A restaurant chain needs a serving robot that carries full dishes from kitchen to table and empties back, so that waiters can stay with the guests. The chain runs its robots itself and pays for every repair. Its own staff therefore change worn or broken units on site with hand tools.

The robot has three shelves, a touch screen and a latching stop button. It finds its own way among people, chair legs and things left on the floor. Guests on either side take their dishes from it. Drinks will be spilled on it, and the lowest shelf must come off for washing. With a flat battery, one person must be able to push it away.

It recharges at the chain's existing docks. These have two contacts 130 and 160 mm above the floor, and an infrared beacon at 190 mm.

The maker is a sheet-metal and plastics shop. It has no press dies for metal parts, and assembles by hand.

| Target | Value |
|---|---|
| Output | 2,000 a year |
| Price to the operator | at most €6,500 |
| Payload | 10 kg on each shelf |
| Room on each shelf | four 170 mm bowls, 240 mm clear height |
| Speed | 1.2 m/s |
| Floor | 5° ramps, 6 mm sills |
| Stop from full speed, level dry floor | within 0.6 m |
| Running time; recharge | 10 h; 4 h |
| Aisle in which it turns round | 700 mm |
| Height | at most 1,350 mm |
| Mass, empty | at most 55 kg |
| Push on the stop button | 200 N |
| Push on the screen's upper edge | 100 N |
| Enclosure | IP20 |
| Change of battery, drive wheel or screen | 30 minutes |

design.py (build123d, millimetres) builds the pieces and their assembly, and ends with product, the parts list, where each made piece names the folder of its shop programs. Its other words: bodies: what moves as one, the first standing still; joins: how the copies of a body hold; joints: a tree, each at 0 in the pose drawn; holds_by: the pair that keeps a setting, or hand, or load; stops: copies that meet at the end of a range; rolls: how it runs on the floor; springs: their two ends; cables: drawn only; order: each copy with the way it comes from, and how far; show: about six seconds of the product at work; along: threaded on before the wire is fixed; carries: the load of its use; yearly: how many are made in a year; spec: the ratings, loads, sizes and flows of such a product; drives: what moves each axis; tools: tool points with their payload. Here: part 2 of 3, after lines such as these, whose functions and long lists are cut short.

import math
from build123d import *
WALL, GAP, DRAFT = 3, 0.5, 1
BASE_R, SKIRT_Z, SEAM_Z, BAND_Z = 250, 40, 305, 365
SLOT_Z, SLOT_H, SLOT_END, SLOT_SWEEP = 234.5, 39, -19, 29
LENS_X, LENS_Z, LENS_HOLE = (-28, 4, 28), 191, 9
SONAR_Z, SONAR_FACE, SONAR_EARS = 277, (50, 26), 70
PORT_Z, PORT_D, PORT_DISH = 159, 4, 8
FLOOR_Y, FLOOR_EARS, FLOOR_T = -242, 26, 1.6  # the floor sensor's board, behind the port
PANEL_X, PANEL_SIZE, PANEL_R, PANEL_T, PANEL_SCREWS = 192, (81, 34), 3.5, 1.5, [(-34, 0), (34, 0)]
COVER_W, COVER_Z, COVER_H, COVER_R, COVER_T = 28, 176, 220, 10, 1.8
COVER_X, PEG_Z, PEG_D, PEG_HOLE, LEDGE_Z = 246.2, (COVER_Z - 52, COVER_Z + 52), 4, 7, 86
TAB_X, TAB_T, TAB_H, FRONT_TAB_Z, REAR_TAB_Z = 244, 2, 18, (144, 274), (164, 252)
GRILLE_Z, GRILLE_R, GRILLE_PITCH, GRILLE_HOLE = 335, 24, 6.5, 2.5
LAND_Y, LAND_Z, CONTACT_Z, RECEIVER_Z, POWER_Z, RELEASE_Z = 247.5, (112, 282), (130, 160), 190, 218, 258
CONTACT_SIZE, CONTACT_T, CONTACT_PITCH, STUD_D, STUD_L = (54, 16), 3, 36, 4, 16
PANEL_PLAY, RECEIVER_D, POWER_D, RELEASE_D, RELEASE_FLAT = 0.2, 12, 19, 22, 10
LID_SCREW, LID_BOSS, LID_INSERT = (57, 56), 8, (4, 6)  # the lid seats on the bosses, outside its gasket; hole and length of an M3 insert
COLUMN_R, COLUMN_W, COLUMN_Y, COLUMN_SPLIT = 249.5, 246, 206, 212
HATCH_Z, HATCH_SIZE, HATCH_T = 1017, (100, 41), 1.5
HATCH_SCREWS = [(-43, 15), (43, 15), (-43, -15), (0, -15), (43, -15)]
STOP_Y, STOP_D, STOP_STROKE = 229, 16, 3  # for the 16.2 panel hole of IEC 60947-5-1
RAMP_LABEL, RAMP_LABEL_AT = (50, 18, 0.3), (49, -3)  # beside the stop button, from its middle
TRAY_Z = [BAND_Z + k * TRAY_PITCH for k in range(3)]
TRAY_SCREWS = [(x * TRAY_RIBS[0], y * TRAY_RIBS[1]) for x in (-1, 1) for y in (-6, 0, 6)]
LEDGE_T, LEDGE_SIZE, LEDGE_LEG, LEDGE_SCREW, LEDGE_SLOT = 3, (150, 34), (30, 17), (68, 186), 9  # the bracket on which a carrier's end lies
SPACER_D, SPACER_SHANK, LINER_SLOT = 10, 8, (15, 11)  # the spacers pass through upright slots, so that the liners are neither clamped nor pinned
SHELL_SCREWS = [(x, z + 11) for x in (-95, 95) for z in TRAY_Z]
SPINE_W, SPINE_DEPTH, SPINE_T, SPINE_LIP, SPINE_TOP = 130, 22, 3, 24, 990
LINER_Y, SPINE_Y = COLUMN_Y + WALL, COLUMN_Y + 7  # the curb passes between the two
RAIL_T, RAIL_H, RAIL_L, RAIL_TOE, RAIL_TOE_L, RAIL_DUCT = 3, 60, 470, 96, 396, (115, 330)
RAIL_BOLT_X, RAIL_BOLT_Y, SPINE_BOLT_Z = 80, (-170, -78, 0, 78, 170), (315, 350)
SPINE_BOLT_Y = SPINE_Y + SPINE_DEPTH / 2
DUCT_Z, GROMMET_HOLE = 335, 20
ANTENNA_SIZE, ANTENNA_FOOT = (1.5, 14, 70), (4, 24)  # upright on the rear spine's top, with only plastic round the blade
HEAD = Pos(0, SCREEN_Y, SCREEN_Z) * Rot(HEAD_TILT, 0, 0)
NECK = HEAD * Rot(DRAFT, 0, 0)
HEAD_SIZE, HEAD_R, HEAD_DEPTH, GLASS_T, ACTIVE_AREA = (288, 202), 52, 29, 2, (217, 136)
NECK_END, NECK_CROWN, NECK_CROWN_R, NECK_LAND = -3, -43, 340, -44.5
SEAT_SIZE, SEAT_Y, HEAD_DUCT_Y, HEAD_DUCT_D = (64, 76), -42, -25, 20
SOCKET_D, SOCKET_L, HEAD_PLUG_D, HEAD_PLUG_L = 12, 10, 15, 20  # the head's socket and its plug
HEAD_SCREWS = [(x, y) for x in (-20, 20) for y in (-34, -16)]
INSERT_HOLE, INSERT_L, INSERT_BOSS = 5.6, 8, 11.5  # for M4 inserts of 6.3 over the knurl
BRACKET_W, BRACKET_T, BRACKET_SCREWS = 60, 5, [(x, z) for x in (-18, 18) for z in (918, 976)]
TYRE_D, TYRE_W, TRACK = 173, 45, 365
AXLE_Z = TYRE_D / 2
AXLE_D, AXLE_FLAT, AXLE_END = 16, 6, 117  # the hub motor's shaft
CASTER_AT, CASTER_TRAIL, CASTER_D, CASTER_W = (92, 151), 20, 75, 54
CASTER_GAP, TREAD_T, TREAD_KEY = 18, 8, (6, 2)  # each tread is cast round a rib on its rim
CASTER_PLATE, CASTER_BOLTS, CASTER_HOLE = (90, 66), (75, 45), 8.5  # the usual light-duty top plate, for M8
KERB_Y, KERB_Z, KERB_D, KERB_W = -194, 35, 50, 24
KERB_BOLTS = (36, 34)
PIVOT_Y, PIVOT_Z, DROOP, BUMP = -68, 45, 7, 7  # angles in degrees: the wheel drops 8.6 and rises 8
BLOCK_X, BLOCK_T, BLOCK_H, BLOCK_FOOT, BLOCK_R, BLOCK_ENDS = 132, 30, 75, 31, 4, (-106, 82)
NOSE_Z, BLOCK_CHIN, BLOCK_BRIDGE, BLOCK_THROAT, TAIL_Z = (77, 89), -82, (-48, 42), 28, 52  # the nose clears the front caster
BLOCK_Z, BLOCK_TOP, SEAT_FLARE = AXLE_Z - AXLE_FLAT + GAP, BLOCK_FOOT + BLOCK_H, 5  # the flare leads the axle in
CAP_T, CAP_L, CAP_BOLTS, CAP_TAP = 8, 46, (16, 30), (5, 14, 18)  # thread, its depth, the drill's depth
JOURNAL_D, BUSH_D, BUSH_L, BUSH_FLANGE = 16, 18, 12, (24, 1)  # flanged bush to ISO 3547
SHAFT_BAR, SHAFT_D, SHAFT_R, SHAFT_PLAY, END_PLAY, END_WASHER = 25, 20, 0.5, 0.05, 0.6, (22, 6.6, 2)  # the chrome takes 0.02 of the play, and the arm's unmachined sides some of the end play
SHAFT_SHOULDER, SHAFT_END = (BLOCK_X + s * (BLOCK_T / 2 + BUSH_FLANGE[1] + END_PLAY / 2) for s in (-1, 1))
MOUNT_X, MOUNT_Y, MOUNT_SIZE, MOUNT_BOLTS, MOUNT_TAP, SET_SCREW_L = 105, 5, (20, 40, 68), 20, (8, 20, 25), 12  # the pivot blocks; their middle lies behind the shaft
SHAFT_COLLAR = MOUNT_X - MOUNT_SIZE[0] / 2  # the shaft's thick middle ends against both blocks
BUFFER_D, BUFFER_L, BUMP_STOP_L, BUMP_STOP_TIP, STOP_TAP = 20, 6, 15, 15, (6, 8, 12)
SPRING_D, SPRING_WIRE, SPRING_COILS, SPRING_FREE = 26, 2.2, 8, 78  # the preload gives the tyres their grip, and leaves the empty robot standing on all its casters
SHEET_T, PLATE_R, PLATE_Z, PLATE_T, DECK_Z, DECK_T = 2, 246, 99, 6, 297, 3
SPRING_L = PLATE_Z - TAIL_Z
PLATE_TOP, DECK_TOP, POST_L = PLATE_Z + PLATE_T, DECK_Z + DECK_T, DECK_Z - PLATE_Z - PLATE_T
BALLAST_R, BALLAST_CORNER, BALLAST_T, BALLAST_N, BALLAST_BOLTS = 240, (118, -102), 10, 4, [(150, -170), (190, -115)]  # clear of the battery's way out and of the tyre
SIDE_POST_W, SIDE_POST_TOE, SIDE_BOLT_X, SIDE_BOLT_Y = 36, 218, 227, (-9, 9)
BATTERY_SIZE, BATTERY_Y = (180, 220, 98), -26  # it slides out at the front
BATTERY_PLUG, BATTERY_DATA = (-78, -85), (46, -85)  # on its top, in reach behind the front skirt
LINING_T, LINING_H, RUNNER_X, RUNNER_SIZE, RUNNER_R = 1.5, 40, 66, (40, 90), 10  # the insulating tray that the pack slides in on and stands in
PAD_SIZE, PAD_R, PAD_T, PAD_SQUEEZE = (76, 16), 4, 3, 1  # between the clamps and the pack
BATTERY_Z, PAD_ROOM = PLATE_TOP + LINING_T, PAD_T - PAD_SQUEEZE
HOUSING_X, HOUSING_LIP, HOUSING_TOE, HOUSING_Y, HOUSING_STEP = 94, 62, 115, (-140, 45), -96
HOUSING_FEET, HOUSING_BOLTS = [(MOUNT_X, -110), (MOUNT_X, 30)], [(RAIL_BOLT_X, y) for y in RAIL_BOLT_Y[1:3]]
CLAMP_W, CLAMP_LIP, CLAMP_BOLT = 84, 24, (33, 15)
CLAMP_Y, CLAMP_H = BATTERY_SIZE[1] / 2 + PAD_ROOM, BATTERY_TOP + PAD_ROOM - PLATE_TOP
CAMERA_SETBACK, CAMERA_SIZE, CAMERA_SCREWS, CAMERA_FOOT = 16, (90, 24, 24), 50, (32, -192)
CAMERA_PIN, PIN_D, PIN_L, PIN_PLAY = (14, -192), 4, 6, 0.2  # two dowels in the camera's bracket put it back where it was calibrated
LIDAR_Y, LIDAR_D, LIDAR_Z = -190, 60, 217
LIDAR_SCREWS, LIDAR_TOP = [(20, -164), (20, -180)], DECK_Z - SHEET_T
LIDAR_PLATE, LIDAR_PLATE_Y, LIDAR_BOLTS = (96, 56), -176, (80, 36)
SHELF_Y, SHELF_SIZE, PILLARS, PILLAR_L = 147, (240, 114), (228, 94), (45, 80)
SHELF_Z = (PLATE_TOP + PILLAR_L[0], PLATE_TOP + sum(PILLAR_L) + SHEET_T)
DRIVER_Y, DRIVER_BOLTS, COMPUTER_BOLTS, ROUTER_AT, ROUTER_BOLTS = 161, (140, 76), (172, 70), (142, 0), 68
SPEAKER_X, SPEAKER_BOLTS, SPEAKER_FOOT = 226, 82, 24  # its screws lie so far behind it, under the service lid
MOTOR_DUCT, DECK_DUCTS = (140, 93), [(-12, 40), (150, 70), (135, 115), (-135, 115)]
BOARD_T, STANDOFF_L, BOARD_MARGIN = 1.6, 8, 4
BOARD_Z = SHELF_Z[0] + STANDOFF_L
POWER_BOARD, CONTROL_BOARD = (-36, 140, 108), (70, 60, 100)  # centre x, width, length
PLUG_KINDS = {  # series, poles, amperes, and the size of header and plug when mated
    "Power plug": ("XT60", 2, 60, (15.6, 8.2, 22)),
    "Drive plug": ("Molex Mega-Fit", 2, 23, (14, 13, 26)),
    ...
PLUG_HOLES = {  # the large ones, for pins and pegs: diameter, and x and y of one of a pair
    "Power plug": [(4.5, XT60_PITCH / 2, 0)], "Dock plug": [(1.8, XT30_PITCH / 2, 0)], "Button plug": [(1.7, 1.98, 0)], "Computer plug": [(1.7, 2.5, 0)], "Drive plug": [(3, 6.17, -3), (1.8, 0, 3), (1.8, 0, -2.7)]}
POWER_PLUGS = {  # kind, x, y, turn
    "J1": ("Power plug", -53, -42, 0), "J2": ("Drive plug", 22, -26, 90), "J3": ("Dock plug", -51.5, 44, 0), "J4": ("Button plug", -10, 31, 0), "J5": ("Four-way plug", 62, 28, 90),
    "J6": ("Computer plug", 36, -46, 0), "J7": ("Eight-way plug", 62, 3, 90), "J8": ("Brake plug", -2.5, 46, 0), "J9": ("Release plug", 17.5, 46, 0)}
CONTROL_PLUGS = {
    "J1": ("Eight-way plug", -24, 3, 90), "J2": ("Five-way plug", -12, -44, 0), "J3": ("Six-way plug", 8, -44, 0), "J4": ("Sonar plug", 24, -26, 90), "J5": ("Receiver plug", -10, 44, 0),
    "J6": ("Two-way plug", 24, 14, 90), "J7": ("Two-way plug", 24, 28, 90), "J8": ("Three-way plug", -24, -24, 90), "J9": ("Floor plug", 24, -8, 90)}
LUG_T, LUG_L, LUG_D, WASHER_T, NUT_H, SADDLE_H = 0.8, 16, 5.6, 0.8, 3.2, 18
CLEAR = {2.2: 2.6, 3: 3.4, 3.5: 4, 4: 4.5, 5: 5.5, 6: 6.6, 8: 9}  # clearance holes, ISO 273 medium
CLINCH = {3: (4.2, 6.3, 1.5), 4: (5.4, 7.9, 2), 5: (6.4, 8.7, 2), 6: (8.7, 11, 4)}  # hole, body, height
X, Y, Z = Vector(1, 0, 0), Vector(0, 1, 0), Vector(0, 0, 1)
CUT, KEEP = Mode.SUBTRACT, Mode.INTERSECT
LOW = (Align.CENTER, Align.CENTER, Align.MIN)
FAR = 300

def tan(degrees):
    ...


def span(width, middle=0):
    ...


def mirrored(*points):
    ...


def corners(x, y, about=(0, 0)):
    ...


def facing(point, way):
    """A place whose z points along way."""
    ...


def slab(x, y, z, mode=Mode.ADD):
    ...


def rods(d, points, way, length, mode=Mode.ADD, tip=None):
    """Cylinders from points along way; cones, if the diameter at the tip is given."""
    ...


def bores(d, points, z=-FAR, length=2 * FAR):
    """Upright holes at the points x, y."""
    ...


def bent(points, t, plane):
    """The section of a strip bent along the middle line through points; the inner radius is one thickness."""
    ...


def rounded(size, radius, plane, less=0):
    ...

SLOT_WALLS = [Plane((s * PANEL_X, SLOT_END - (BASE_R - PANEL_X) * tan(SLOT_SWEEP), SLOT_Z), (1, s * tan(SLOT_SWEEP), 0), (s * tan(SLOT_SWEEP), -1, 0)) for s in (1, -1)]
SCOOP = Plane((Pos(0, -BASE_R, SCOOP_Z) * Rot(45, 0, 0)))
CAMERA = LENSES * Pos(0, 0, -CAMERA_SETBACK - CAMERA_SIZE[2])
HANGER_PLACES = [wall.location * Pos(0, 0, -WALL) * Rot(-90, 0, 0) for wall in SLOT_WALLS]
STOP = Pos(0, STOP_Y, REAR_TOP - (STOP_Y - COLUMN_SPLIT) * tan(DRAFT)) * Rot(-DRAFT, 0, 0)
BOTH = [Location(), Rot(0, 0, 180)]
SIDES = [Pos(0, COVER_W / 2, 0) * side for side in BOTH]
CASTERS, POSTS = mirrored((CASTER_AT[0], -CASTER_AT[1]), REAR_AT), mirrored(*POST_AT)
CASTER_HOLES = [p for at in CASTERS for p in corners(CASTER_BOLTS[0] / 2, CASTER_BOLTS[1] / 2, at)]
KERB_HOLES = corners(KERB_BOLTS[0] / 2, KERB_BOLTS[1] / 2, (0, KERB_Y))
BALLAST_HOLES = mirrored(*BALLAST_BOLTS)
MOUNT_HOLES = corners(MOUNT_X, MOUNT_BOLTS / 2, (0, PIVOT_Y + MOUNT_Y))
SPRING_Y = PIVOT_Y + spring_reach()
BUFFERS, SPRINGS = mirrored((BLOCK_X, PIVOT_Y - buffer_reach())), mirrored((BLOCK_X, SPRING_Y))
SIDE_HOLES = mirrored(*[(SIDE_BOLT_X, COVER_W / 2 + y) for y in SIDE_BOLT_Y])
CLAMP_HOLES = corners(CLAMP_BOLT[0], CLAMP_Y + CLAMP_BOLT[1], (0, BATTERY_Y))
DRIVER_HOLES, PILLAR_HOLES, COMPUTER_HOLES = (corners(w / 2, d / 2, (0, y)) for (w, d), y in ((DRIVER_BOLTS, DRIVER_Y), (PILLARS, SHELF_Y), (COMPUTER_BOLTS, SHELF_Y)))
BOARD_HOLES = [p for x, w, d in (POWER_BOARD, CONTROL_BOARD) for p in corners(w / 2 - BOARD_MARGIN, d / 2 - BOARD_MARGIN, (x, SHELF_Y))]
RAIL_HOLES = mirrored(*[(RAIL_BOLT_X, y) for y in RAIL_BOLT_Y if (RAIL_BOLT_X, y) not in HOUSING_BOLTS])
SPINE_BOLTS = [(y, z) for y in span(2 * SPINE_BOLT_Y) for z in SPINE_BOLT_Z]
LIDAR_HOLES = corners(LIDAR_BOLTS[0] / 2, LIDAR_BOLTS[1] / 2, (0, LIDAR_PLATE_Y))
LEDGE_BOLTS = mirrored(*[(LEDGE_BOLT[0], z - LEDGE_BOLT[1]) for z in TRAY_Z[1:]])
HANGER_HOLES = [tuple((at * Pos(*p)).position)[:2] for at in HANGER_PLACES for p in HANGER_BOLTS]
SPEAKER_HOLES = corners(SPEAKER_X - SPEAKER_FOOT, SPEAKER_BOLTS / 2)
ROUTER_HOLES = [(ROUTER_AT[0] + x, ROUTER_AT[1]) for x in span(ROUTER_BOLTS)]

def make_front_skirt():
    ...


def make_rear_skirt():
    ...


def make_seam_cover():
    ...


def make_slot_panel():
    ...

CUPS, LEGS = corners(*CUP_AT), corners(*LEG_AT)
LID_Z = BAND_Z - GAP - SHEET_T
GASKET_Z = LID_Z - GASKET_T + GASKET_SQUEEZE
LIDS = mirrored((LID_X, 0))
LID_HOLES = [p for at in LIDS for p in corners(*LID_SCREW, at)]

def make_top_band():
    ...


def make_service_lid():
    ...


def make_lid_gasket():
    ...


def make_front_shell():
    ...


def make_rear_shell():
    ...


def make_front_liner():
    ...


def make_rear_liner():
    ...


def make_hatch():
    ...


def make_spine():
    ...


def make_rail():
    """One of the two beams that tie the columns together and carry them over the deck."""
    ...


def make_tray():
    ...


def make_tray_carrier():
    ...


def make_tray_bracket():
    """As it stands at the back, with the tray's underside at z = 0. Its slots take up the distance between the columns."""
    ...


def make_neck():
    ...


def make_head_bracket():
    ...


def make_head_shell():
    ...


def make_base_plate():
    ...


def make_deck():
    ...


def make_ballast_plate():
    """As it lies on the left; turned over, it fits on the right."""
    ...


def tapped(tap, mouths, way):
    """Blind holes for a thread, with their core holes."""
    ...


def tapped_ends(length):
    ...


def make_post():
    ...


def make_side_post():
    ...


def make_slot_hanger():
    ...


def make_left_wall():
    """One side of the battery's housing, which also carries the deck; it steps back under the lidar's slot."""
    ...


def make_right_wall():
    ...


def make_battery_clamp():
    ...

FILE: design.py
def make_battery_tray():
    """It lies between the pack and all steel under and beside it. Its two runners reach the plate's front edge."""
    t, (wide, long) = LINING_T, RUNNER_SIZE
    x, end = HOUSING_X - SHEET_T - t / 2, BATTERY_SIZE[1] / 2
    with BuildPart() as tray:
        extrude(bent([(-x, LINING_H), (-x, t / 2), (x, t / 2), (x, LINING_H)], t, Plane.XZ), amount=end, both=True)
        with BuildSketch():
            with Locations(*mirrored((RUNNER_X, -end))):
                RectangleRounded(wide, 2 * long, RUNNER_R)
        extrude(amount=t)
    return tray.part


def make_battery_pad():
    with BuildPart() as pad:
        extrude(rounded(PAD_SIZE, PAD_R, Plane.XY), amount=PAD_T)
    return pad.part


def make_lidar_plate():
    with BuildPart() as plate:
        extrude(rounded(LIDAR_PLATE, 5, Plane((0, LIDAR_PLATE_Y, 0))), amount=SHEET_T)
        bores(CLEAR[3], mirrored(*LIDAR_SCREWS) + LIDAR_HOLES)
    return plate.part


def make_camera_bracket():
    t = SHEET_T
    knee, tip = ((CAMERA * Pos(0, u, -t / 2)).position for u in (-16, 12))
    with BuildPart() as bracket:
        extrude(bent([(CAMERA_FOOT[1] + 9, PLATE_TOP + t / 2), (knee.Y, PLATE_TOP + t / 2), (knee.Y, knee.Z), (tip.Y, tip.Z)], t, Plane.YZ), amount=CAMERA_FOOT[0] + 10, both=True)
        bores(CLEAR[4], mirrored(CAMERA_FOOT), PLATE_TOP, t)
        bores(PIN_D, mirrored(CAMERA_PIN), PLATE_TOP, t)
        rods(CLEAR[3], [(CAMERA * Pos(x, 0, 0)).position for x in span(CAMERA_SCREWS)], -SCOOP.z_dir, t, CUT)
    return bracket.part


def shelf(d, places):
    with BuildPart() as plate:
        extrude(rounded(SHELF_SIZE, 8, Plane((0, SHELF_Y, 0))), amount=SHEET_T)
        bores(CLEAR[4], PILLAR_HOLES)
        bores(d, places)
        with BuildSketch(Plane((0, SHELF_Y, 0))):
            with GridLocations(0, 22, 1, 3):
                SlotOverall(140, 10)
        extrude(amount=SHEET_T, mode=CUT)
    return plate.part


def make_board_shelf():
    return shelf(CLINCH[3][0], BOARD_HOLES)


def make_computer_shelf():
    return shelf(CLINCH[3][0], COMPUTER_HOLES)


def board(size, plugs):
    _, width, length = size
    with BuildPart() as laminate:
        Box(width, length, BOARD_T, align=LOW)
        bores(3.2, corners(width / 2 - BOARD_MARGIN, length / 2 - BOARD_MARGIN))
        for kind, x, y, turn in plugs.values():
            for d, *at in PLUG_HOLES.get(kind, []):
                rods(d, [(Pos(x, y) * Rot(0, 0, turn) * Pos(*p)).position for p in set(mirrored(at))], Z, BOARD_T, CUT)
    return laminate.part


def make_power_board():
    return board(POWER_BOARD, POWER_PLUGS)


def make_control_board():
    return board(CONTROL_BOARD, CONTROL_PLUGS)


def make_contact():
    with BuildPart() as pad:
        with BuildSketch():
            SlotOverall(*CONTACT_SIZE)
        extrude(amount=CONTACT_T)
        bores(STUD_D, mirrored((CONTACT_PITCH / 2, 0)))
    return pad.part


# Suspension; the blocks and the cap are drawn about their middle in x, and serve on both sides

CAP_HOLES = corners(CAP_BOLTS[0] / 2, CAP_BOLTS[1] / 2)


def seat_flank(depth):
    """Half the width of the axle's seat, so far under the axle's middle."""
    return AXLE_D / 2 + depth * tan(SEAT_FLARE)


def reamed(d, y, z, width):
    """A bore across a block, with a lead-in at each end."""
    rods(d, [(-width, y, z)], X, 2 * width, CUT)
    for way in (X, -X):
        rods(d + 1, [Vector(0, y, z) - way * width / 2], way, 0.5, CUT, tip=d)


def make_axle_block():
    """The trailing arm: its nose meets the buffer, and its tail carries the spring. The axle's seat is open downward: the wheel drops out once the cap is off."""
    (nose, tail), (front, back), (under, over) = BLOCK_ENDS, BLOCK_BRIDGE, NOSE_Z
    with BuildPart() as block:
        with BuildSketch(Plane.YZ) as outline:
            Polygon((nose, under), (BLOCK_CHIN, under), (BLOCK_CHIN, BLOCK_FOOT), (-BLOCK_THROAT, BLOCK_FOOT), (-BLOCK_THROAT, BLOCK_Z), (BLOCK_THROAT, BLOCK_Z), (BLOCK_THROAT, BLOCK_FOOT),
                    (tail, BLOCK_FOOT), (tail, TAIL_Z), (back, TAIL_Z), (back, BLOCK_TOP), (front, BLOCK_TOP), (front, over), (nose, over), align=None)
            inside = [(BLOCK_CHIN, under), *mirrored((BLOCK_THROAT, BLOCK_Z)), (back, TAIL_Z), (front, over)]
            fillet([outline.vertices().sort_by_distance((*p, 0))[0] for p in inside], BLOCK_R)
            with Locations((0, AXLE_Z)):
                Circle(AXLE_D / 2, mode=CUT)
            Polygon(*[(s * seat_flank(v), AXLE_Z - v) for s, v in ((-1, 0), (-1, 10), (1, 10), (1, 0))], align=None, mode=CUT)
        extrude(amount=BLOCK_T / 2, both=True)
        reamed(BUSH_D, PIVOT_Y, PIVOT_Z, BLOCK_T)
        tapped(CAP_TAP, [(x, y, BLOCK_Z) for x, y in CAP_HOLES], Z)
        tapped(STOP_TAP, [(0, SPRING_Y, TAIL_Z)], -Z)
    return block.part


def make_axle_cap():
    """It clamps the axle's flat."""
    with BuildPart() as cap:
        extrude(rounded((BLOCK_T, CAP_L), 3, Plane.XY), amount=CAP_T)
        bores(CLEAR[5], CAP_HOLES)
    return cap.part


def make_pivot_block():
    t, w, h = MOUNT_SIZE
    with BuildPart() as block:
        slab(span(t), span(w, MOUNT_Y), (PLATE_Z - h, PLATE_Z))
        reamed(SHAFT_D, 0, PIVOT_Z, t)
        tapped(MOUNT_TAP, [(0, y, PLATE_Z) for y in span(MOUNT_BOLTS, MOUNT_Y)], -Z)
        rods(6, [Z * PIVOT_Z], Y, w, CUT)
    return block.part


def make_pivot_shaft():
    """One shaft carries both arms and keeps the wheels in line. Its inner shoulders locate it between the blocks, and the outer ones set the arms' end play."""
    with BuildPart() as shaft:
        for d, half in ((JOURNAL_D - SHAFT_PLAY, SHAFT_END), (SHAFT_D - SHAFT_PLAY, SHAFT_SHOULDER), (SHAFT_BAR, SHAFT_COLLAR)):
            rods(d, [Z * (SHAFT_END - half)], Z, 2 * half)
        rims = shaft.edges().filter_by(GeomType.CIRCLE).group_by(Axis.Z)
        chamfer([rim.sort_by(SortBy.RADIUS)[-1] for rim in rims], 0.5)
        seats = shaft.edges().filter_by(GeomType.CIRCLE).filter_by(lambda e: abs(2 * e.radius - SHAFT_D + SHAFT_PLAY) < 0.01)
        fillet(seats.sort_by(Axis.Z)[1:-1], SHAFT_R)
        tapped_ends(2 * SHAFT_END)
    return shaft.part


def make_spring():
    return ring(SPRING_D, SPRING_D - 2 * SPRING_WIRE, SPRING_L)


def ring(outer, inner, height):
    with BuildPart() as tube:
        Cylinder(outer / 2, height, align=LOW)
        Hole(inner / 2)
    return tube.part


# Bought units, by their outside

WHEEL_END, WHEEL_SHOULDER, RIM_D = AXLE_END - TRACK / 2, BLOCK_X + BLOCK_T / 2 - TRACK / 2, 140
CASTER_PLATE_T, RACE_H, EAR_T, STOP_L = 2.5, 11, 3, 40
STOP_PLUG = (28, 12, 7)  # on the hatch's back, and comes out with it
RELEASE_SIZE, RELEASE_L, RELEASE_TURN = (30, 30, 46), 6.5, 60  # its body, its barrel, and degrees
ROUTER_SIZE, ROUTER_SOCKETS, ROUTER_PLUG = (58, 70, 24), {"first": -20, "second": -8, "computer": 8}, (14, 17)  # x; the plugs' length and height
DRIVER_SIZE, DRIVER_SOCKETS = (128, 96, 33), {"left": (1, -22), "can": (1, 2), "right": (-1, -22), "supply": (-1, 2)}  # its end, and y there
COMPUTER_SOCKETS = {"supply": -70, "camera": -48, "lidar": -30, "display": -12, "router": 36, "host": 68}
DRIVER_PORT, COMPUTER_PORT = (DRIVER_SIZE[0] / 2 + 24, PLATE_TOP + 21), (SHELF_Y - 54, SHELF_Z[1] + SHEET_T + 13)


def make_hub_stator():
    with BuildPart() as stator:
        rods(AXLE_D - 0.03, [Z * WHEEL_END], Z, WHEEL_SHOULDER - WHEEL_END)
        slab((AXLE_FLAT, AXLE_D), span(AXLE_D), (WHEEL_END, WHEEL_SHOULDER), CUT)
        rods(22, [Z * WHEEL_SHOULDER], Z, -21.1 - WHEEL_SHOULDER)
        rods(17, [Z * -22], Z, 40)
        with BuildSketch():
            Circle(44)
            with PolarLocations(50, 27):
                Rectangle(16, 7)
        extrude(amount=9, both=True)
        rods(8, [Z * WHEEL_END], Z, 12, CUT)
    return stator.part


def make_hub_rotor():
    with BuildPart() as rotor:
        Cylinder(RIM_D / 2, 42)
        Cylinder(62, 32, mode=CUT)
        with PolarLocations(61, 30):
            Box(4, 10, 22)
        rods(40, [Z * -16, Z * 10], Z, 6)
        rods(17.1, [Z * -21], Z, 40, CUT)
        with Locations((0, 0, 21)):
            with PolarLocations(65, 6):
                Cylinder(3, 3)
            Cylinder(22, 4)
    return rotor.part


def make_tyre():
    with BuildPart() as tyre:
        Cylinder(TYRE_D / 2, TYRE_W)
        fillet(tyre.edges().filter_by(GeomType.CIRCLE), 8)
        Hole(RIM_D / 2)
        for z in (-9, 0, 9):
            with Locations((0, 0, z)):
                Torus(TYRE_D / 2, 1.2, mode=CUT)
    return tyre.part


def make_caster_plate():
    with BuildPart() as plate:
        extrude(rounded(CASTER_PLATE, 6, Plane.XY.offset(PLATE_Z)), amount=-CASTER_PLATE_T)
        rods(42, [Z * PLATE_Z], -Z, RACE_H)
        rods(11.9, [Z * (PLATE_Z - RACE_H)], -Z, 3)
        bores(CASTER_HOLE, corners(CASTER_BOLTS[0] / 2, CASTER_BOLTS[1] / 2))
    return plate.part


def make_caster_fork():
    d, trail, race = CASTER_D, CASTER_TRAIL, PLATE_Z - RACE_H
    with BuildPart() as fork:
        rods(36, [Z * (d + 2)], Z, race - d - 2)
        with BuildSketch(Plane.YZ):
            with Locations((trail, d / 2)):
                Circle(0.4 * d)
            Polygon((trail - 0.4 * d, d / 2), (2 * trail, 0.75 * d), (18, d + 3), (-17, d + 3), align=None)
        extrude(amount=CASTER_GAP / 2 - 0.1, both=True)
        rods(12, [Z * race], -Z, 4, CUT)
        rods(8.1, [(-FAR, trail, d / 2)], X, 2 * FAR, CUT)
    return fork.part


def twin_wheel(d, width, gap, edge=0):
    with BuildPart() as wheels:
        rods(d, [X * gap / 2, X * -width / 2], X, (width - gap) / 2)
        if edge:
            fillet(wheels.edges().filter_by(GeomType.CIRCLE), edge)
        rods(8, [X * -width / 2], X, width)
        for way in (X, -X):
            rods(0.7 * d, [way * width / 2], -way, 1.5, CUT)
    return wheels.part


def make_caster_wheel():
    rim, (wide, high) = CASTER_D - 2 * TREAD_T, TREAD_KEY
    with BuildPart() as wheels:
        add(twin_wheel(rim, CASTER_W, CASTER_GAP))
        rods(rim + 2 * high, [X * (x - wide / 2) for x in span((CASTER_W + CASTER_GAP) / 2)], X, wide)
    return wheels.part


def make_caster_tread():
    width, rim, (wide, high) = (CASTER_W - CASTER_GAP) / 2, CASTER_D - 2 * TREAD_T, TREAD_KEY
    with BuildPart() as tread:
        Cylinder(CASTER_D / 2, width, align=LOW)
        fillet(tread.edges().filter_by(GeomType.CIRCLE), 4)
        Hole(rim / 2)
        rods(rim + 2 * high, [Z * (width - wide) / 2], Z, wide, CUT)
    return tread.part


def make_kerb_wheel():
    return twin_wheel(KERB_D, KERB_W, 6, KERB_D / 18)


def make_kerb_bracket():
    with BuildPart() as bracket:
        extrude(rounded((48, 48), 5, Plane.XY.offset(PLATE_Z)), amount=-CASTER_PLATE_T)
        with BuildSketch(Plane.YZ):
            with Locations((0, KERB_Z)):
                Circle(12)
            Polygon((-12, KERB_Z), (12, KERB_Z), (20, PLATE_Z), (-20, PLATE_Z), align=None)
        extrude(amount=2.9, both=True)
        rods(8.1, [(-FAR, 0, KERB_Z)], X, 2 * FAR, CUT)
        bores(CLEAR[5], corners(KERB_BOLTS[0] / 2, KERB_BOLTS[1] / 2))
    return bracket.part


def make_buffer():
    with BuildPart() as buffer:
        rods(BUFFER_D, [Z * 0], -Z, BUFFER_L)
        rods(6, [Z * 0], Z, PLATE_T)
    return buffer.part


def make_bump_stop():
    """One at each end of a spring, which it centres."""
    with BuildPart() as stop:
        rods(BUFFER_D, [Z * 0], -Z, BUMP_STOP_L, tip=BUMP_STOP_TIP)
        rods(6, [Z * 0], Z, PLATE_T)
    return stop.part


def make_bush():
    with BuildPart() as bush:
        rods(BUSH_FLANGE[0], [Z * 0], Z, BUSH_FLANGE[1])
        rods(BUSH_D + 0.04, [Z * BUSH_FLANGE[1]], -Z, BUSH_L)
        chamfer(bush.edges().sort_by(Axis.Z)[0], 0.5)
        Hole(JOURNAL_D / 2)
    return bush.part

def make_battery():
    """The pack is drawn with the plugs of its two leads, which pull out"""
    with BuildPart() as pack:
        extrude(rounded(BATTERY_SIZE[:2], 6, Plane.XY), amount=BATTERY_SIZE[2])
        fillet(pack.faces().filter_by(Plane.XY).edges(), 4)
        for kind, (x, y) in (("Power plug", BATTERY_PLUG), ("Three-way plug", BATTERY_DATA)):
            add(Pos(x, y - BATTERY_Y, BATTERY_SIZE[2]) * make_plug(kind))
    return pack.part


def cased_unit(size, bolts, screw):
    """A finned case with two ears."""
    w, d, h = size
    with BuildPart() as unit:
        Box(w, d, h, align=LOW)
        extrude(rounded((bolts[0] + 12, bolts[1] + 12), 3, Plane.XY), amount=EAR_T)
        with Locations((0, 0, h)), GridLocations(8, 0, int(w / 8) - 1, 1):
            Box(5, d, 12, mode=CUT)
        bores(CLEAR[screw], corners(bolts[0] / 2, bolts[1] / 2))
    return unit.part


def make_driver():
    """The driver is drawn with the keyed plugs of its leads, which pull out of its ends"""
    reach, z = DRIVER_PORT[0], DRIVER_PORT[1] - PLATE_TOP
    with BuildPart() as unit:
        add(cased_unit(DRIVER_SIZE, DRIVER_BOLTS, 4))
        for name, (s, y) in DRIVER_SOCKETS.items():
            if name in ("left", "right"):
                rods(14, [(s * reach, y, z)], X * -s, reach - DRIVER_SIZE[0] / 2 + 2)
            else:
                slab((s * (DRIVER_SIZE[0] / 2 - 2), s * reach), span(15.6 if name == "supply" else 10, y), span(8.2, z))
    return unit.part


def make_computer():
    with BuildPart() as unit:
        add(cased_unit((160, 96, 36), COMPUTER_BOLTS, 3))
        for x in COMPUTER_SOCKETS.values():
            slab(span(12, x), span(12, COMPUTER_PORT[0] - SHELF_Y + 6), span(9, COMPUTER_PORT[1] - SHELF_Z[1] - SHEET_T))
    return unit.part


def make_router():
    """Its SIM slot and reset button are on top. It is drawn with the plugs of its leads, which come off"""
    (w, d, h), (reach, z) = ROUTER_SIZE, ROUTER_PLUG
    with BuildPart() as router:
        extrude(rounded((w, d), 4, Plane.XY), amount=h)
        extrude(rounded((ROUTER_BOLTS + 10, 16), 3, Plane.XY), amount=EAR_T)
        rods(9, [(x, d / 2, z) for x in ROUTER_SOCKETS.values()], Y, reach)
        slab(span(14), span(3, -20), (h - 10, h), CUT)
        bores(2, [(15, -20)], h - 3, 3)
        bores(CLEAR[3], mirrored((ROUTER_BOLTS / 2, 0)))
    return router.part


def make_antenna():
    """Its foot sticks to the spine, whose top is z = 0."""
    (t, w, h), (thick, foot) = ANTENNA_SIZE, ANTENNA_FOOT
    with BuildPart() as antenna:
        slab((-t, 0), span(w), (-foot, h - foot))
        slab((-thick, 0), span(w), (-foot, 0))
    return antenna.part


def make_lidar():
    neck = SLOT_Z + SLOT_H / 2 + 6
    with BuildPart() as lidar:
        rods(LIDAR_D - 4, [Z * LIDAR_Z], Z, neck - LIDAR_Z, tip=LIDAR_D + 2)
        fillet(lidar.edges().sort_by(Axis.Z)[0], 3)
        slab(span(LIDAR_D + 2), (10, 50), (LIDAR_Z, neck))
        extrude(rounded((LIDAR_D + 2, 76), 6, Plane((0, 7, neck))), amount=LIDAR_TOP - neck)
        bores(3, [(x, y - LIDAR_Y) for x, y in mirrored(*LIDAR_SCREWS)], LIDAR_TOP - 7, 7)
    return lidar.part


def make_camera():
    with BuildPart() as camera:
        with BuildSketch():
            SlotOverall(*CAMERA_SIZE[:2])
        extrude(amount=CAMERA_SIZE[2])
        rods(11, [(x, 0, CAMERA_SIZE[2]) for x in LENS_X], Z, CAMERA_SETBACK - 4)
        bores(3, mirrored((CAMERA_SCREWS / 2, 0)), 0, 6)
    return camera.part


def make_sonar():
    with BuildPart() as sonar:
        with BuildSketch():
            SlotOverall(*SONAR_FACE)
        extrude(amount=-24)
        fillet(sonar.faces().sort_by(Axis.Z)[-1].edges(), 1)
        with BuildSketch():
            with Locations(*mirrored((11, 0))):
                Circle(9)
                Circle(7.8, mode=CUT)
        extrude(amount=-1, mode=CUT)
        extrude(rounded((SONAR_EARS + 8, 10), 3, Plane.XY.offset(-12)), amount=-EAR_T)
        bores(CLEAR[3], mirrored((SONAR_EARS / 2, 0)))
    return sonar.part


def make_floor_sensor():
    """Its lens stands in the skirt's port and takes in 60 degrees: it sees the floor from 0.3 m ahead, and what lies on it."""
    with BuildPart() as sensor:
        extrude(rounded((FLOOR_EARS + 8, 12), 2, Plane.XY), amount=-FLOOR_T)
        Box(10, 8, 4, align=LOW)
        rods(PORT_D - 0.4, [Z * 0], Z, BASE_R + FLOOR_Y - 0.2)
        slab(span(10), (-6, 0), (-FLOOR_T - 5, 0))
        bores(CLEAR[2.2], mirrored((FLOOR_EARS / 2, 0)))
    return sensor.part


def make_speaker():
    with BuildPart() as speaker:
        slab(span(32), span(64), (5, GASKET_Z - WALL - 1 - DECK_TOP))
        for s in (1, -1):
            slab(span(16), (s * 30, s * 33), (0, 10))
            slab((-SPEAKER_FOOT - 5, 8), (s * 30, s * (SPEAKER_BOLTS / 2 + 5)), (0, EAR_T))
        rods(40, [(16, 0, GRILLE_Z - DECK_TOP)], -X, 8, CUT, tip=14)
        bores(CLEAR[3], [(-SPEAKER_FOOT, y) for y in span(SPEAKER_BOLTS)])
    return speaker.part


def panel_unit(d, bezel, height, length):
    """A threaded barrel behind a bezel; the panel's face is z = 0."""
    with BuildPart() as unit:
        Cylinder(bezel / 2, height, align=LOW)
        chamfer(unit.edges().sort_by(Axis.Z)[-1], 0.8)
        rods(d, [Z * 0], -Z, length)
        rods(0.7 * d, [Z * height], -Z, 0.5, CUT)
    return unit.part


def make_stop_switch():
    with BuildPart() as switch:
        add(panel_unit(STOP_D, 23, 7, STOP_L))
        rods(12.1, [Z * 7], -Z, 7 + STOP_STROKE, CUT)
    return switch.part


def make_stop_knob():
    with BuildPart() as knob:
        with BuildSketch(Plane.XZ):
            with BuildLine():
                Polyline((0, 19), (0, 0), (6, 0), (6, 7 + STOP_STROKE), (11, 7 + STOP_STROKE), (14.5, 14), (14.5, 16))
                RadiusArc((14.5, 16), (12, 18.5), -2.5)
                RadiusArc((12, 18.5), (0, 19), -144)
            make_face()
        revolve()
    return knob.part


def make_release_switch():
    """It goes in from behind the panel, whose face is z = 0; the flat on its barrel keeps it from turning."""
    with BuildPart() as switch:
        rods(RELEASE_D, [Z * -WALL], Z, RELEASE_L)
        slab((RELEASE_FLAT, RELEASE_D), span(RELEASE_D), (-WALL, RELEASE_L), CUT)
        extrude(rounded(RELEASE_SIZE[:2], 4, Plane.XY.offset(-WALL)), amount=-RELEASE_SIZE[2])
        bores(6.1, [(0, 0)], -10, 20)
    return switch.part


def make_release_knob():
    with BuildPart() as knob:
        rods(6, [Z * -10], Z, 10 + RELEASE_L - WALL)
        rods(2 * RELEASE_FLAT - 1, [Z * (RELEASE_L - WALL)], Z, 1.5)
        extrude(rounded((4, 18), 1.5, Plane.XY.offset(RELEASE_L - WALL)), amount=8)
    return knob.part


def make_stop_plug():
    with BuildPart() as plug:
        Box(*STOP_PLUG, align=LOW)
        slab(span(0.5), span(STOP_PLUG[1]), (1.5, STOP_PLUG[2]), CUT)
    return plug.part


def make_ramp_label():
    with BuildPart() as label:
        extrude(rounded(RAMP_LABEL[:2], 2, Plane.XY), amount=RAMP_LABEL[2])
    return label.part


def make_head_socket():
    """The socket in the head's seat, drawn as one with the plug of the column's lead"""
    with BuildPart() as socket:
        Cylinder(HEAD_PLUG_D / 2, HEAD_PLUG_L, align=LOW)
        chamfer(socket.edges().sort_by(Axis.Z)[-1], 2)
        rods(SOCKET_D, [Z * 0], -Z, SOCKET_L)
    return socket.part


def make_glass():
    with BuildPart() as glass:
        extrude(rounded(HEAD_SIZE, HEAD_R, Plane.XY), amount=-GLASS_T)
        chamfer(glass.faces().sort_by(Axis.Z)[-1].edges(), 0.6)
        Box(*ACTIVE_AREA, 10, mode=CUT)
    return glass.part


def make_display():
    with BuildPart() as display:
        slab(span(ACTIVE_AREA[0]), span(ACTIVE_AREA[1]), (-GLASS_T, -0.1))
        slab(span(ACTIVE_AREA[0] + 12), span(ACTIVE_AREA[1] + 13), (-GLASS_T - 6, -GLASS_T))
        slab(span(100), (-30, 30), (-20, -GLASS_T))
    return display.part


def make_plug(kind):
    """A header with its keyed plug in it."""
    series, _, _, (w, d, h) = PLUG_KINDS[kind]
    with BuildPart() as plug:
        Box(w, d, h, align=LOW)
        if series.startswith("XT"):
            chamfer(plug.edges().filter_by(Axis.Z).group_by(Axis.X)[0], 0.3 * d)
        else:
            slab(span(w - 3), (d / 2 - 0.8, d), (3, h), CUT)
    return plug.part


def make_grommet(sheet, hole=GROMMET_HOLE, bore=GROMMET_HOLE - 5):
    with BuildPart() as grommet:
        rods(hole, [Z * 0], Z, sheet)
        rods(hole + 4, [Z * sheet], Z, 1.5)
        rods(hole + 1.6, [Z * 0], -Z, 2.5, tip=hole - 1)
        Hole(bore / 2)
    return grommet.part


def make_spacer():
    with BuildPart() as spacer:
        rods(SPACER_D, [Z * 0], Z, SPINE_Y - COLUMN_Y)
        rods(SPACER_SHANK + 0.04, [Z * 0], -Z, LEDGE_T)
        Hole(CLEAR[5] / 2)
    return spacer.part


def make_saddle():
    with BuildPart() as saddle:
        Box(16, 16, 1.5, align=LOW)
        extrude(rounded((13, SADDLE_H), 3, Plane((0, 0, SADDLE_H / 2), X, -Y)), amount=2.5, both=True)
        extrude(rounded((13, SADDLE_H), 3, Plane((0, 0, SADDLE_H / 2), X, -Y), 1.5), amount=2.5, both=True, mode=CUT)
    return saddle.part


def make_lug():
    with BuildPart() as lug:
        Cylinder(4, LUG_T, align=LOW)
        slab((-LUG_L, 0), span(4), (0, LUG_T))
        rods(LUG_D, [(-LUG_L, 0, LUG_D / 2)], X, LUG_L / 2)
        bores(4.3, [(0, 0)])
    return lug.part


# Fasteners; the machine screws come with a locking patch (DIN 267-27)

def make_screw(name):
    kind, size = name.split()
    d, length = (float(v) for v in size.lstrip("M").split("x"))
    head, height, top = {"ISO4762": (1.5 * d + 1, d, 1.35 * d + 0.9), "ISO7380": ((1.75 if d >= 6 else 1.9) * d, 0.55 * d, (0.7 if d == 8 else 0.78) * d), "TAPPING": (1.9 * d, 0.83 * d, 1.25 * d)}[kind]
    tip, point = (0.2 * d, 0.8 * d) if kind == "TAPPING" else (0.76 * d, 0.12 * d)
    with BuildPart() as screw:
        with BuildSketch(Plane.XZ):
            shoulder = {"ISO4762": [(head / 2, 0.9 * height)], "ISO7380": [(head / 2, 0.15 * height), (0.45 * head, 0.4 * height)], "TAPPING": [(head / 2, 0.55 * height)]}[kind]
            Polygon((0, -length), (tip / 2, -length), (d / 2, point - length), (d / 2, 0), (head / 2, 0), *shoulder, (top / 2, height), (0, height), align=None)
        revolve()
        with BuildSketch(Plane.XY.offset(height)):
            RegularPolygon(0.4 * d if kind == "ISO4762" else 0.3 * d, 6, major_radius=False)
        extrude(amount=-0.55 * height, mode=CUT)
    return screw.part


def make_clinch_nut(d):
    hole, body, height = CLINCH[d]
    with BuildPart() as nut:
        Cylinder(body / 2, height, align=LOW)
        rods(hole, [Z * 0], -Z, 0.9)
        Hole(d / 2)
    return nut.part


def make_nut(d, flats, height):
    with BuildPart() as nut:
        with BuildSketch():
            RegularPolygon(flats / 2, 6, major_radius=False)
            Circle(d / 2, mode=CUT)
        extrude(amount=height)
    return nut.part


def make_pillar(length):
    with BuildPart() as pillar:
        with BuildSketch():
            RegularPolygon(3.5, 6, major_radius=False)
        extrude(amount=length)
        rods(4, [Z * 0], -Z, 8)
        rods(4, [Z * length], -Z, 10, CUT)
    return pillar.part


def make_insert(d, hole, length):
    """Drawn at the size of its hole, without the knurl that melts into the wall"""
    with BuildPart() as insert:
        rods(hole, [Z * 0], -Z, length)
        bores(d, [(0, 0)])
    return insert.part


def pin(d, length, ends):
    """A stud or dowel, chamfered at its top or at both ends."""
    with BuildPart() as body:
        Cylinder(d / 2, length, align=LOW)
        chamfer(body.edges().filter_by(GeomType.CIRCLE).sort_by(Axis.Z)[-ends:], 0.4)
    return body.part


def make_set_screw():
    with BuildPart() as screw:
        rods(6, [Z * 0], -Z, SET_SCREW_L)
        chamfer(screw.edges().sort_by(Axis.Z)[0], 0.6)
        with BuildSketch():
            RegularPolygon(1.5, 6, major_radius=False)
        extrude(amount=-4.7, mode=CUT)
    return screw.part


# Where the copies stand

def level(points, z, way=Z):
    return [facing((x, y, z), way) for x, y in points]


def across(points, y, way):
    return [facing((x, y, z), way) for x, z in points]


def times(outer, inner):
    return [a * b for a in outer for b in inner]


UNITS = [Pos(s * BLOCK_X, 0, 0) for s in (1, -1)]  # left, right
CASTER_WHEELS = [Pos(x, y + CASTER_TRAIL, CASTER_D / 2) for x, y in CASTERS]
TREADS = times(CASTER_WHEELS, [facing(way * CASTER_GAP / 2, way) for way in (X, -X)])
BUSHES = times(UNITS, [facing(Vector(0, PIVOT_Y, PIVOT_Z) + way * BLOCK_T / 2, way) for way in (X, -X)])
SHAFT_ENDS = [facing((s * SHAFT_END, PIVOT_Y, PIVOT_Z), X * s) for s in (1, -1)]
MOUNTS = [Pos(s * MOUNT_X, PIVOT_Y, 0) for s in (1, -1)]
WHEELS = times(BOTH, [Pos(TRACK / 2, 0, AXLE_Z) * Rot(0, 90, 0)])
ENDS = BOTH[::-1]  # front, rear
BALLAST = [Pos(0, 0, PLATE_TOP + k * BALLAST_T) * side for side in (Location(), Pos(0, 0, BALLAST_T) * Rot(0, 180, 0)) for k in range(BALLAST_N)]
CLAMPS = [Pos(0, BATTERY_Y, PLATE_TOP) * end * Pos(0, CLAMP_Y, 0) for end in ENDS]
PADS = times(CLAMPS, [Pos(0, 2 + PAD_SIZE[1] / 2 - CLAMP_LIP, CLAMP_H - PAD_T), Pos(0, 0, CLAMP_H / 2) * Rot(90, 0, 0)])
LAND = [facing((0, LAND_Y, z), Y) for z in (RECEIVER_Z, POWER_Z)]
RELEASE = Pos(0, LAND_Y, RELEASE_Z) * Rot(-90, 0, 0)
ANTENNAS = [Pos(0, SPINE_BOLT_Y, SPINE_TOP) * side * Pos(SPINE_W / 2 - SPINE_T, 0, 0) for side in BOTH]
CONTACTS = [Pos(0, LAND_Y, z) * Rot(-90, 0, 0) for z in CONTACT_Z]
CONTACT_HOLES = [(x, z) for z in CONTACT_Z for x in span(CONTACT_PITCH)]
NUT_Y = LAND_Y - WALL - WASHER_T
LUGS = [Pos(-CONTACT_PITCH / 2, NUT_Y - NUT_H, z) * Rot(90, 0, 0) for z in CONTACT_Z]
SADDLES = [*times(ENDS, [Pos(0, SPINE_Y + SPINE_T, z) * Rot(-90, 0, 0) for z in (520, 820)]),
           Pos(0, -110, DECK_Z) * Rot(180, 0, 0), Pos(-HOUSING_X, -110, 169) * Rot(0, -90, 0), Pos(HOUSING_X, 25, 192) * Rot(0, 90, 0)]
SONAR = Pos(0, -BASE_R, SONAR_Z) * Rot(90, 0, 0)
FLOOR_SENSOR = Pos(0, FLOOR_Y, PORT_Z) * Rot(90, 0, 0)
HEAD_SOCKET = HEAD * facing((0, HEAD_DUCT_Y, NECK_LAND), -Z)
LEDGES = times(ENDS, [Pos(0, 0, z) for z in TRAY_Z[1:]])
LEDGE_HOLES = [(x, y, z) for z in TRAY_Z[1:] for x, y in corners(*LEDGE_SCREW)]
HATCH = Pos(0, COLUMN_Y + HATCH_T, HATCH_Z) * Rot(90, 0, 0)
PANELS = [wall.offset(-PANEL_T).location for wall in SLOT_WALLS]
SEAM_AT = [(0, 0, z) for z in FRONT_TAB_Z + REAR_TAB_Z]
HEADERS = [(kind, Pos(middle + x, SHELF_Y + y, BOARD_Z + BOARD_T) * Rot(0, 0, turn)) for (middle, *_), table in ((POWER_BOARD, POWER_PLUGS), (CONTROL_BOARD, CONTROL_PLUGS)) for kind, x, y, turn in table.values()]

SCREWS = {
    "Caster screw": ("ISO7380 M8x8", level(CASTER_HOLES, PLATE_Z - CASTER_PLATE_T, -Z)),  # their tips end inside the plate
    "Kerb screw": ("ISO7380 M5x8", level(KERB_HOLES, PLATE_Z - CASTER_PLATE_T, -Z)),
    "Cap screw": ("ISO4762 M5x20", times(UNITS, level(CAP_HOLES, BLOCK_Z - GAP - CAP_T, -Z))),
    "Pivot screw": ("ISO7380 M8x25", level(MOUNT_HOLES, PLATE_TOP + SHEET_T)),
    "End screw": ("ISO7380 M6x12", times(SHAFT_ENDS, [Pos(0, 0, END_WASHER[2])])),
    "Foot screw": ("ISO4762 M6x16", level(POSTS, PLATE_Z, -Z)),
    "Top screw": ("ISO7380 M6x12", level(POSTS, DECK_TOP)),
    "Plate screw": ("ISO7380 M5x8", level(mirrored(*HOUSING_FEET), PLATE_TOP + SHEET_T)),
    "Clamp screw": ("ISO7380 M5x8", level(CLAMP_HOLES, PLATE_TOP + SHEET_T)),
    "Ballast screw": ("ISO4762 M5x45", level(BALLAST_HOLES, PLATE_TOP + BALLAST_N * BALLAST_T)),
    "Camera foot screw": ("ISO7380 M4x8", level(mirrored(CAMERA_FOOT), PLATE_TOP + SHEET_T)),
    "Under screw": ("ISO7380 M4x10", level(SIDE_HOLES, PLATE_Z, -Z)),
    "Driver screw": ("ISO7380 M4x8", level(DRIVER_HOLES, PLATE_TOP + EAR_T)),
    "Shelf screw": ("ISO7380 M4x8", level(PILLAR_HOLES, SHELF_Z[1] + SHEET_T)),
    "Board screw": ("ISO7380 M3x6", level(BOARD_HOLES, BOARD_Z + BOARD_T)),
    "Computer screw": ("ISO7380 M3x8", level(COMPUTER_HOLES, SHELF_Z[1] + SHEET_T + EAR_T)),
    "Camera screw": ("ISO7380 M3x6", [CAMERA * facing((x, 0, -SHEET_T), -Z) for x in span(CAMERA_SCREWS)]),
    "Lidar screw": ("ISO7380 M3x6", level(mirrored(*LIDAR_SCREWS), DECK_Z)),
    "Hanger screw": ("ISO7380 M3x6", level(HANGER_HOLES + LIDAR_HOLES, DECK_Z - SHEET_T, -Z)),
    "Rail screw": ("ISO7380 M5x10", level(mirrored(*HOUSING_BOLTS) + RAIL_HOLES, DECK_TOP + RAIL_T)),
    "Side screw": ("ISO7380 M4x8", level(SIDE_HOLES, DECK_TOP)),
    "Unit screw": ("ISO7380 M3x6", level(SPEAKER_HOLES + ROUTER_HOLES, DECK_TOP + EAR_T)),
    "Column screw": ("ISO7380 M6x10", times(BOTH, [facing((SPINE_W / 2 + RAIL_T, y, z), X) for y, z in SPINE_BOLTS])),
    "Sonar screw": ("TAPPING 2.9x9.5", [SONAR * facing((x, 0, -12 - EAR_T), -Z) for x in span(SONAR_EARS)]),
    "Sensor screw": ("TAPPING 2.2x6.5", [FLOOR_SENSOR * facing((x, 0, -FLOOR_T), -Z) for x in span(FLOOR_EARS)]),
    "Seam screw": ("ISO7380 M3x8", times(SIDES, [facing(Vector(p) + X * (TAB_X + TAB_T), X) for p in SEAM_AT])),
    "Panel screw": ("ISO7380 M3x8", times(PANELS, level(PANEL_SCREWS, PANEL_T))),
    "Band screw": ("ISO7380 M5x10", level(CUPS, DECK_TOP + WALL)),
    "Lid screw": ("ISO7380 M3x8", level(LID_HOLES, LID_Z + SHEET_T)),
    "Tray screw": ("TAPPING 3.5x9.5", [at for z in TRAY_Z[1:] for at in level(TRAY_SCREWS, z - SHEET_T, -Z)]),
    "Shell screw": ("TAPPING 3.5x16", times(ENDS, across(SHELL_SCREWS, COLUMN_Y, -Y))),
    "Hatch screw": ("TAPPING 2.2x6.5", times([HATCH], level(HATCH_SCREWS, HATCH_T))),
    "Ledge screw": ("ISO7380 M5x16", times(ENDS, across(LEDGE_BOLTS, COLUMN_Y - LEDGE_T, -Y))),
    "Carrier screw": ("ISO7380 M4x8", [facing((x, y, z - SHEET_T - LEDGE_T), -Z) for x, y, z in LEDGE_HOLES]),
    "Bracket screw": ("ISO7380 M5x8", across(BRACKET_SCREWS, -SPINE_Y, Y)),
    "Head screw": ("ISO7380 M4x16", times([HEAD], level(HEAD_SCREWS, NECK_LAND - WALL - BRACKET_T, -Z))),
}
NUTS = {  # self-clinching: thread, the copies of the sheet that they are pressed into, places
    "Post nut": (4, ["Side post-1", "Side post-2"], times(SIDES, [facing((SIDE_BOLT_X, y, z), way) for y in SIDE_BOLT_Y for z, way in ((PLATE_TOP + SHEET_T, Z), (DECK_Z - SHEET_T, -Z))])),
    "Seam nut": (3, ["Side post-1", "Side post-2"], times(SIDES, [facing(Vector(p) + X * (TAB_X - SHEET_T), -X) for p in SEAM_AT])),
    "Housing nut": (5, ["Left battery wall-1", "Right battery wall-1"], level([(s * x, y) for s in (1, -1) for x, y in HOUSING_BOLTS], DECK_Z - SHEET_T, -Z)),
    "Shelf nut": (3, ["Computer shelf-1"], level(COMPUTER_HOLES, SHELF_Z[1], -Z)),
    "Hanger nut": (3, ["Slot hanger-1", "Slot hanger-2"], times(HANGER_PLACES, across(PANEL_SCREWS, SHEET_T, Y))),
    "Deck nut": (5, ["Deck-1"], level(RAIL_HOLES, DECK_Z, -Z)),
    "Band nut": (5, ["Deck-1"], level(CUPS, DECK_Z, -Z)),
    "Spine nut": (6, ["Spine-1", "Spine-2"], times(ENDS, [facing((s * (SPINE_W / 2 - SPINE_T), SPINE_BOLT_Y, z), X * -s) for s in (1, -1) for z in SPINE_BOLT_Z])),
    "Ledge nut": (5, ["Spine-1", "Spine-2"], times(ENDS, across(LEDGE_BOLTS, SPINE_Y + SPINE_T, Y))),
    "Carrier nut": (4, ["Tray carrier-1", "Tray carrier-2"], [Pos(*p) for p in LEDGE_HOLES]),
}


def placed(piece, places):
    return [at * piece for at in places]


def screws(name):
    return placed(make_screw(SCREWS[name][0]), SCREWS[name][1])


def plugs(name):
    return placed(make_plug(name), [at for kind, at in HEADERS if kind == name])


def nuts(name):
    return placed(make_clinch_nut(NUTS[name][0]), NUTS[name][2])


if __name__ == "__main__":
    assembly = Compound(children=[
        Pos(0, 0, PLATE_Z) * make_base_plate(),  # Base plate-1
        Pos(0, 0, DECK_Z) * make_deck(),  # Deck-1
        *placed(make_ballast_plate(), BALLAST),  # Ballast plate
        *placed(make_post(), level(POSTS, PLATE_TOP)),  # Post
        *placed(make_side_post(), SIDES),  # Side post
        *placed(make_slot_hanger(), HANGER_PLACES),  # Slot hanger
        Pos(0, 0, PLATE_TOP) * make_left_wall(),  # Left battery wall-1
        Pos(0, 0, PLATE_TOP) * make_right_wall(),  # Right battery wall-1
        Pos(0, BATTERY_Y, PLATE_TOP) * make_battery_tray(),  # Battery tray-1
        *placed(make_battery_pad(), PADS),  # Battery pad
        Pos(0, BATTERY_Y, BATTERY_Z) * make_battery(),  # Battery-1
        *placed(make_battery_clamp(), CLAMPS),  # Battery clamp
        *placed(make_caster_plate(), [Pos(*at) for at in CASTERS]),  # Caster plate
        *placed(make_caster_fork(), [Pos(*at) for at in CASTERS]),  # Caster fork
        *placed(make_caster_wheel(), CASTER_WHEELS),  # Caster wheel
        *placed(make_caster_tread(), TREADS),  # Caster tread
        Pos(0, KERB_Y, 0) * make_kerb_bracket(),  # Kerb bracket-1
        Pos(0, KERB_Y, KERB_Z) * make_kerb_wheel(),  # Kerb wheel-1
        *placed(make_hub_stator(), WHEELS),  # Hub stator
        *placed(make_hub_rotor(), WHEELS),  # Hub rotor
        *placed(make_tyre(), WHEELS),  # Tyre
        *placed(make_axle_block(), UNITS),  # Axle block
        *placed(make_axle_cap(), times(UNITS, [Pos(0, 0, BLOCK_Z - GAP - CAP_T)])),  # Axle cap
        *placed(make_bush(), BUSHES),  # Bush
        facing((-SHAFT_END, PIVOT_Y, PIVOT_Z), X) * make_pivot_shaft(),  # Pivot shaft-1
        *placed(make_pivot_block(), MOUNTS),  # Pivot block
        *placed(make_set_screw(), times(MOUNTS, [facing((0, (SHAFT_D - SHAFT_PLAY) / 2 + SET_SCREW_L, PIVOT_Z), Y)])),  # Set screw
        *placed(ring(*END_WASHER), SHAFT_ENDS),  # End washer
        *placed(make_buffer(), level(BUFFERS, PLATE_Z)),  # Buffer
        *placed(make_bump_stop(), level(SPRINGS, TAIL_Z, -Z) + level(SPRINGS, PLATE_Z)),  # Bump stop
        *placed(make_spring(), level(SPRINGS, TAIL_Z)),  # Spring
        Pos(0, DRIVER_Y, PLATE_TOP) * make_driver(),  # Servo driver-1
        *placed(make_pillar(PILLAR_L[0]), level(PILLAR_HOLES, PLATE_TOP)),  # Short pillar
        *placed(make_pillar(PILLAR_L[1]), level(PILLAR_HOLES, SHELF_Z[0] + SHEET_T)),  # Long pillar
        Pos(0, 0, SHELF_Z[0]) * make_board_shelf(),  # Board shelf-1
        Pos(0, 0, SHELF_Z[1]) * make_computer_shelf(),  # Computer shelf-1
        *placed(ring(CLINCH[3][0], 3, STANDOFF_L), level(BOARD_HOLES, SHELF_Z[0])),  # Standoff
        Pos(POWER_BOARD[0], SHELF_Y, BOARD_Z) * make_power_board(),  # Power board-1
        Pos(CONTROL_BOARD[0], SHELF_Y, BOARD_Z) * make_control_board(),  # Control board-1
        *plugs("Power plug"),  # Power plug
        *plugs("Drive plug"),  # Drive plug
        *plugs("Dock plug"),  # Dock plug

        *plugs("Button plug"),  # Button plug
        *plugs("Computer plug"),  # Computer plug
        *plugs("Brake plug"),  # Brake plug
        *plugs("Release plug"),  # Release plug
        *plugs("Two-way plug"),  # Two-way plug
        *plugs("Three-way plug"),  # Three-way plug
        *plugs("Four-way plug"),  # Four-way plug
        *plugs("Five-way plug"),  # Five-way plug
        *plugs("Six-way plug"),  # Six-way plug
        *plugs("Eight-way plug"),  # Eight-way plug
        *plugs("Receiver plug"),  # Receiver plug
        *plugs("Sonar plug"),  # Sonar plug
        *plugs("Floor plug"),  # Floor plug
        Pos(0, SHELF_Y, SHELF_Z[1] + SHEET_T) * make_computer(),  # Computer-1
        Pos(*ROUTER_AT, DECK_TOP) * make_router(),  # Router-1
        *placed(make_antenna(), ANTENNAS),  # Antenna
        *placed(make_speaker(), times(BOTH, [Pos(SPEAKER_X, 0, DECK_TOP)])),  # Speaker
        Pos(0, LIDAR_Y, 0) * make_lidar(),  # Lidar-1
        Pos(0, 0, LIDAR_TOP) * make_lidar_plate(),  # Lidar plate-1
        make_camera_bracket(),  # Camera bracket-1
        *placed(pin(PIN_D, PIN_L, 2), level(mirrored(CAMERA_PIN), PLATE_TOP + SHEET_T - PIN_L)),  # Camera pin
        CAMERA * make_camera(),  # Depth camera-1
        SONAR * make_sonar(),  # Sonar-1
        FLOOR_SENSOR * make_floor_sensor(),  # Floor sensor-1
        *placed(make_grommet(PLATE_T), level(mirrored(MOTOR_DUCT), PLATE_Z)),  # Plate grommet
        *placed(make_grommet(DECK_T), level(DECK_DUCTS, DECK_Z) + times(ENDS, across([(0, DUCT_Z)], SPINE_Y, Y)) + [facing((s * SPINE_W / 2, *RAIL_DUCT), X * s) for s in (1, -1)]),  # Grommet
        *placed(make_saddle(), SADDLES),  # Cable saddle
        *placed(make_grommet(SHEET_T, PEG_HOLE, PEG_D - 0.5), times(SIDES, [facing((TAB_X - SHEET_T, 0, z), X) for z in PEG_Z])),  # Peg grommet
        make_front_skirt(),  # Front skirt-1
        make_rear_skirt(),  # Rear skirt-1
        *placed(make_seam_cover(), [Location(), Pos(0, 0, 2 * COVER_Z) * Rot(0, 180, 0)]),  # Seam cover
        *placed(make_slot_panel(), PANELS),  # Slot panel
        *placed(make_contact(), CONTACTS),  # Charging contact
        *placed(pin(STUD_D, STUD_L, 1), across(CONTACT_HOLES, LAND_Y + CONTACT_T, -Y)),  # Contact stud
        *placed(ring(9, 4.3, WASHER_T), across(CONTACT_HOLES, LAND_Y - WALL, -Y)),  # Contact washer
        *placed(make_nut(4, 7, NUT_H), across(CONTACT_HOLES, NUT_Y, -Y) + times(LUGS, [Pos(0, 0, LUG_T)])),  # Contact nut
        *placed(make_lug(), LUGS),  # Ring terminal
        LAND[0] * panel_unit(RECEIVER_D, 15, 1.5, 24),  # Dock receiver-1
        LAND[0] * facing(Z * -WALL, -Z) * make_nut(RECEIVER_D, 15, 3),  # Receiver nut-1
        LAND[1] * panel_unit(POWER_D, 22, 2, 30),  # Power button-1
        LAND[1] * facing(Z * -WALL, -Z) * make_nut(POWER_D, 22, 3),  # Button nut-1
        RELEASE * make_release_switch(),  # Release switch-1
        RELEASE * make_release_knob(),  # Release knob-1
        RELEASE * make_nut(RELEASE_D, 27, 3),  # Release nut-1
        make_top_band(),  # Top band-1
        *placed(make_insert(3, *LID_INSERT), level(LID_HOLES, LID_Z)),  # Lid insert
        *placed(make_lid_gasket(), [Pos(*at, GASKET_Z) for at in LIDS]),  # Lid gasket
        *placed(make_service_lid(), [Pos(*at, LID_Z) for at in LIDS]),  # Service lid
        *placed(make_rail(), times(BOTH, [Pos(0, 0, DECK_TOP)])),  # Rail
        *placed(make_spine(), times(ENDS, [Pos(0, SPINE_Y, 0)])),  # Spine
        ENDS[0] * make_front_shell(),  # Front shell-1
        ENDS[0] * make_front_liner(),  # Front liner-1
        make_rear_shell(),  # Rear shell-1
        make_rear_liner(),  # Rear liner-1
        HATCH * make_hatch(),  # Hatch-1
        STOP * make_stop_switch(),  # Stop switch-1
        STOP * make_stop_knob(),  # Stop knob-1
        STOP * facing(Z * -WALL, -Z) * make_nut(STOP_D, 19, 4),  # Stop nut-1
        HATCH * Rot(180, 0, 0) * make_stop_plug(),  # Stop plug-1
        STOP * Pos(*RAMP_LABEL_AT) * make_ramp_label(),  # Ramp label-1
        *placed(make_tray_carrier(), [Pos(0, 0, z) for z in TRAY_Z[1:]]),  # Tray carrier
        *placed(make_tray_bracket(), LEDGES),  # Tray bracket
        *placed(make_spacer(), times(ENDS, across(LEDGE_BOLTS, COLUMN_Y, Y))),  # Spacer
        *placed(make_tray(), [Pos(0, 0, z) for z in TRAY_Z]),  # Tray
        make_head_bracket(),  # Head bracket-1
        NECK * make_neck(),  # Neck-1
        HEAD * make_head_shell(),  # Head shell-1
        *placed(make_insert(4, INSERT_HOLE, INSERT_L), times([HEAD], level(HEAD_SCREWS, NECK_LAND, -Z))),  # Insert
        HEAD_SOCKET * make_head_socket(),  # Head socket-1
        HEAD_SOCKET * facing(Z * -WALL, -Z) * make_nut(SOCKET_D, 15, 3),  # Socket nut-1
        HEAD * make_glass(),  # Touch glass-1
        HEAD * make_display(),  # Display-1
        *screws("Caster screw"),  # Caster screw
        *screws("Kerb screw"),  # Kerb screw
        *screws("Cap screw"),  # Cap screw
        *screws("Pivot screw"),  # Pivot screw
        *screws("End screw"),  # End screw
        *screws("Foot screw"),  # Foot screw
        *screws("Top screw"),  # Top screw
        *screws("Plate screw"),  # Plate screw
        *screws("Clamp screw"),  # Clamp screw
        *screws("Ballast screw"),  # Ballast screw
        *screws("Camera foot screw"),  # Camera foot screw
        *screws("Under screw"),  # Under screw
        *screws("Driver screw"),  # Driver screw
        *screws("Shelf screw"),  # Shelf screw
        *screws("Board screw"),  # Board screw
        *screws("Computer screw"),  # Computer screw
        *screws("Camera screw"),  # Camera screw
        *screws("Lidar screw"),  # Lidar screw
        *screws("Hanger screw"),  # Hanger screw
        *screws("Rail screw"),  # Rail screw
        *screws("Side screw"),  # Side screw
        *screws("Unit screw"),  # Unit screw
        *screws("Column screw"),  # Column screw
        *screws("Sonar screw"),  # Sonar screw
        *screws("Sensor screw"),  # Sensor screw
        *screws("Seam screw"),  # Seam screw
        *screws("Panel screw"),  # Panel screw
        *screws("Band screw"),  # Band screw
        *screws("Lid screw"),  # Lid screw
        *screws("Tray screw"),  # Tray screw
        *screws("Shell screw"),  # Shell screw
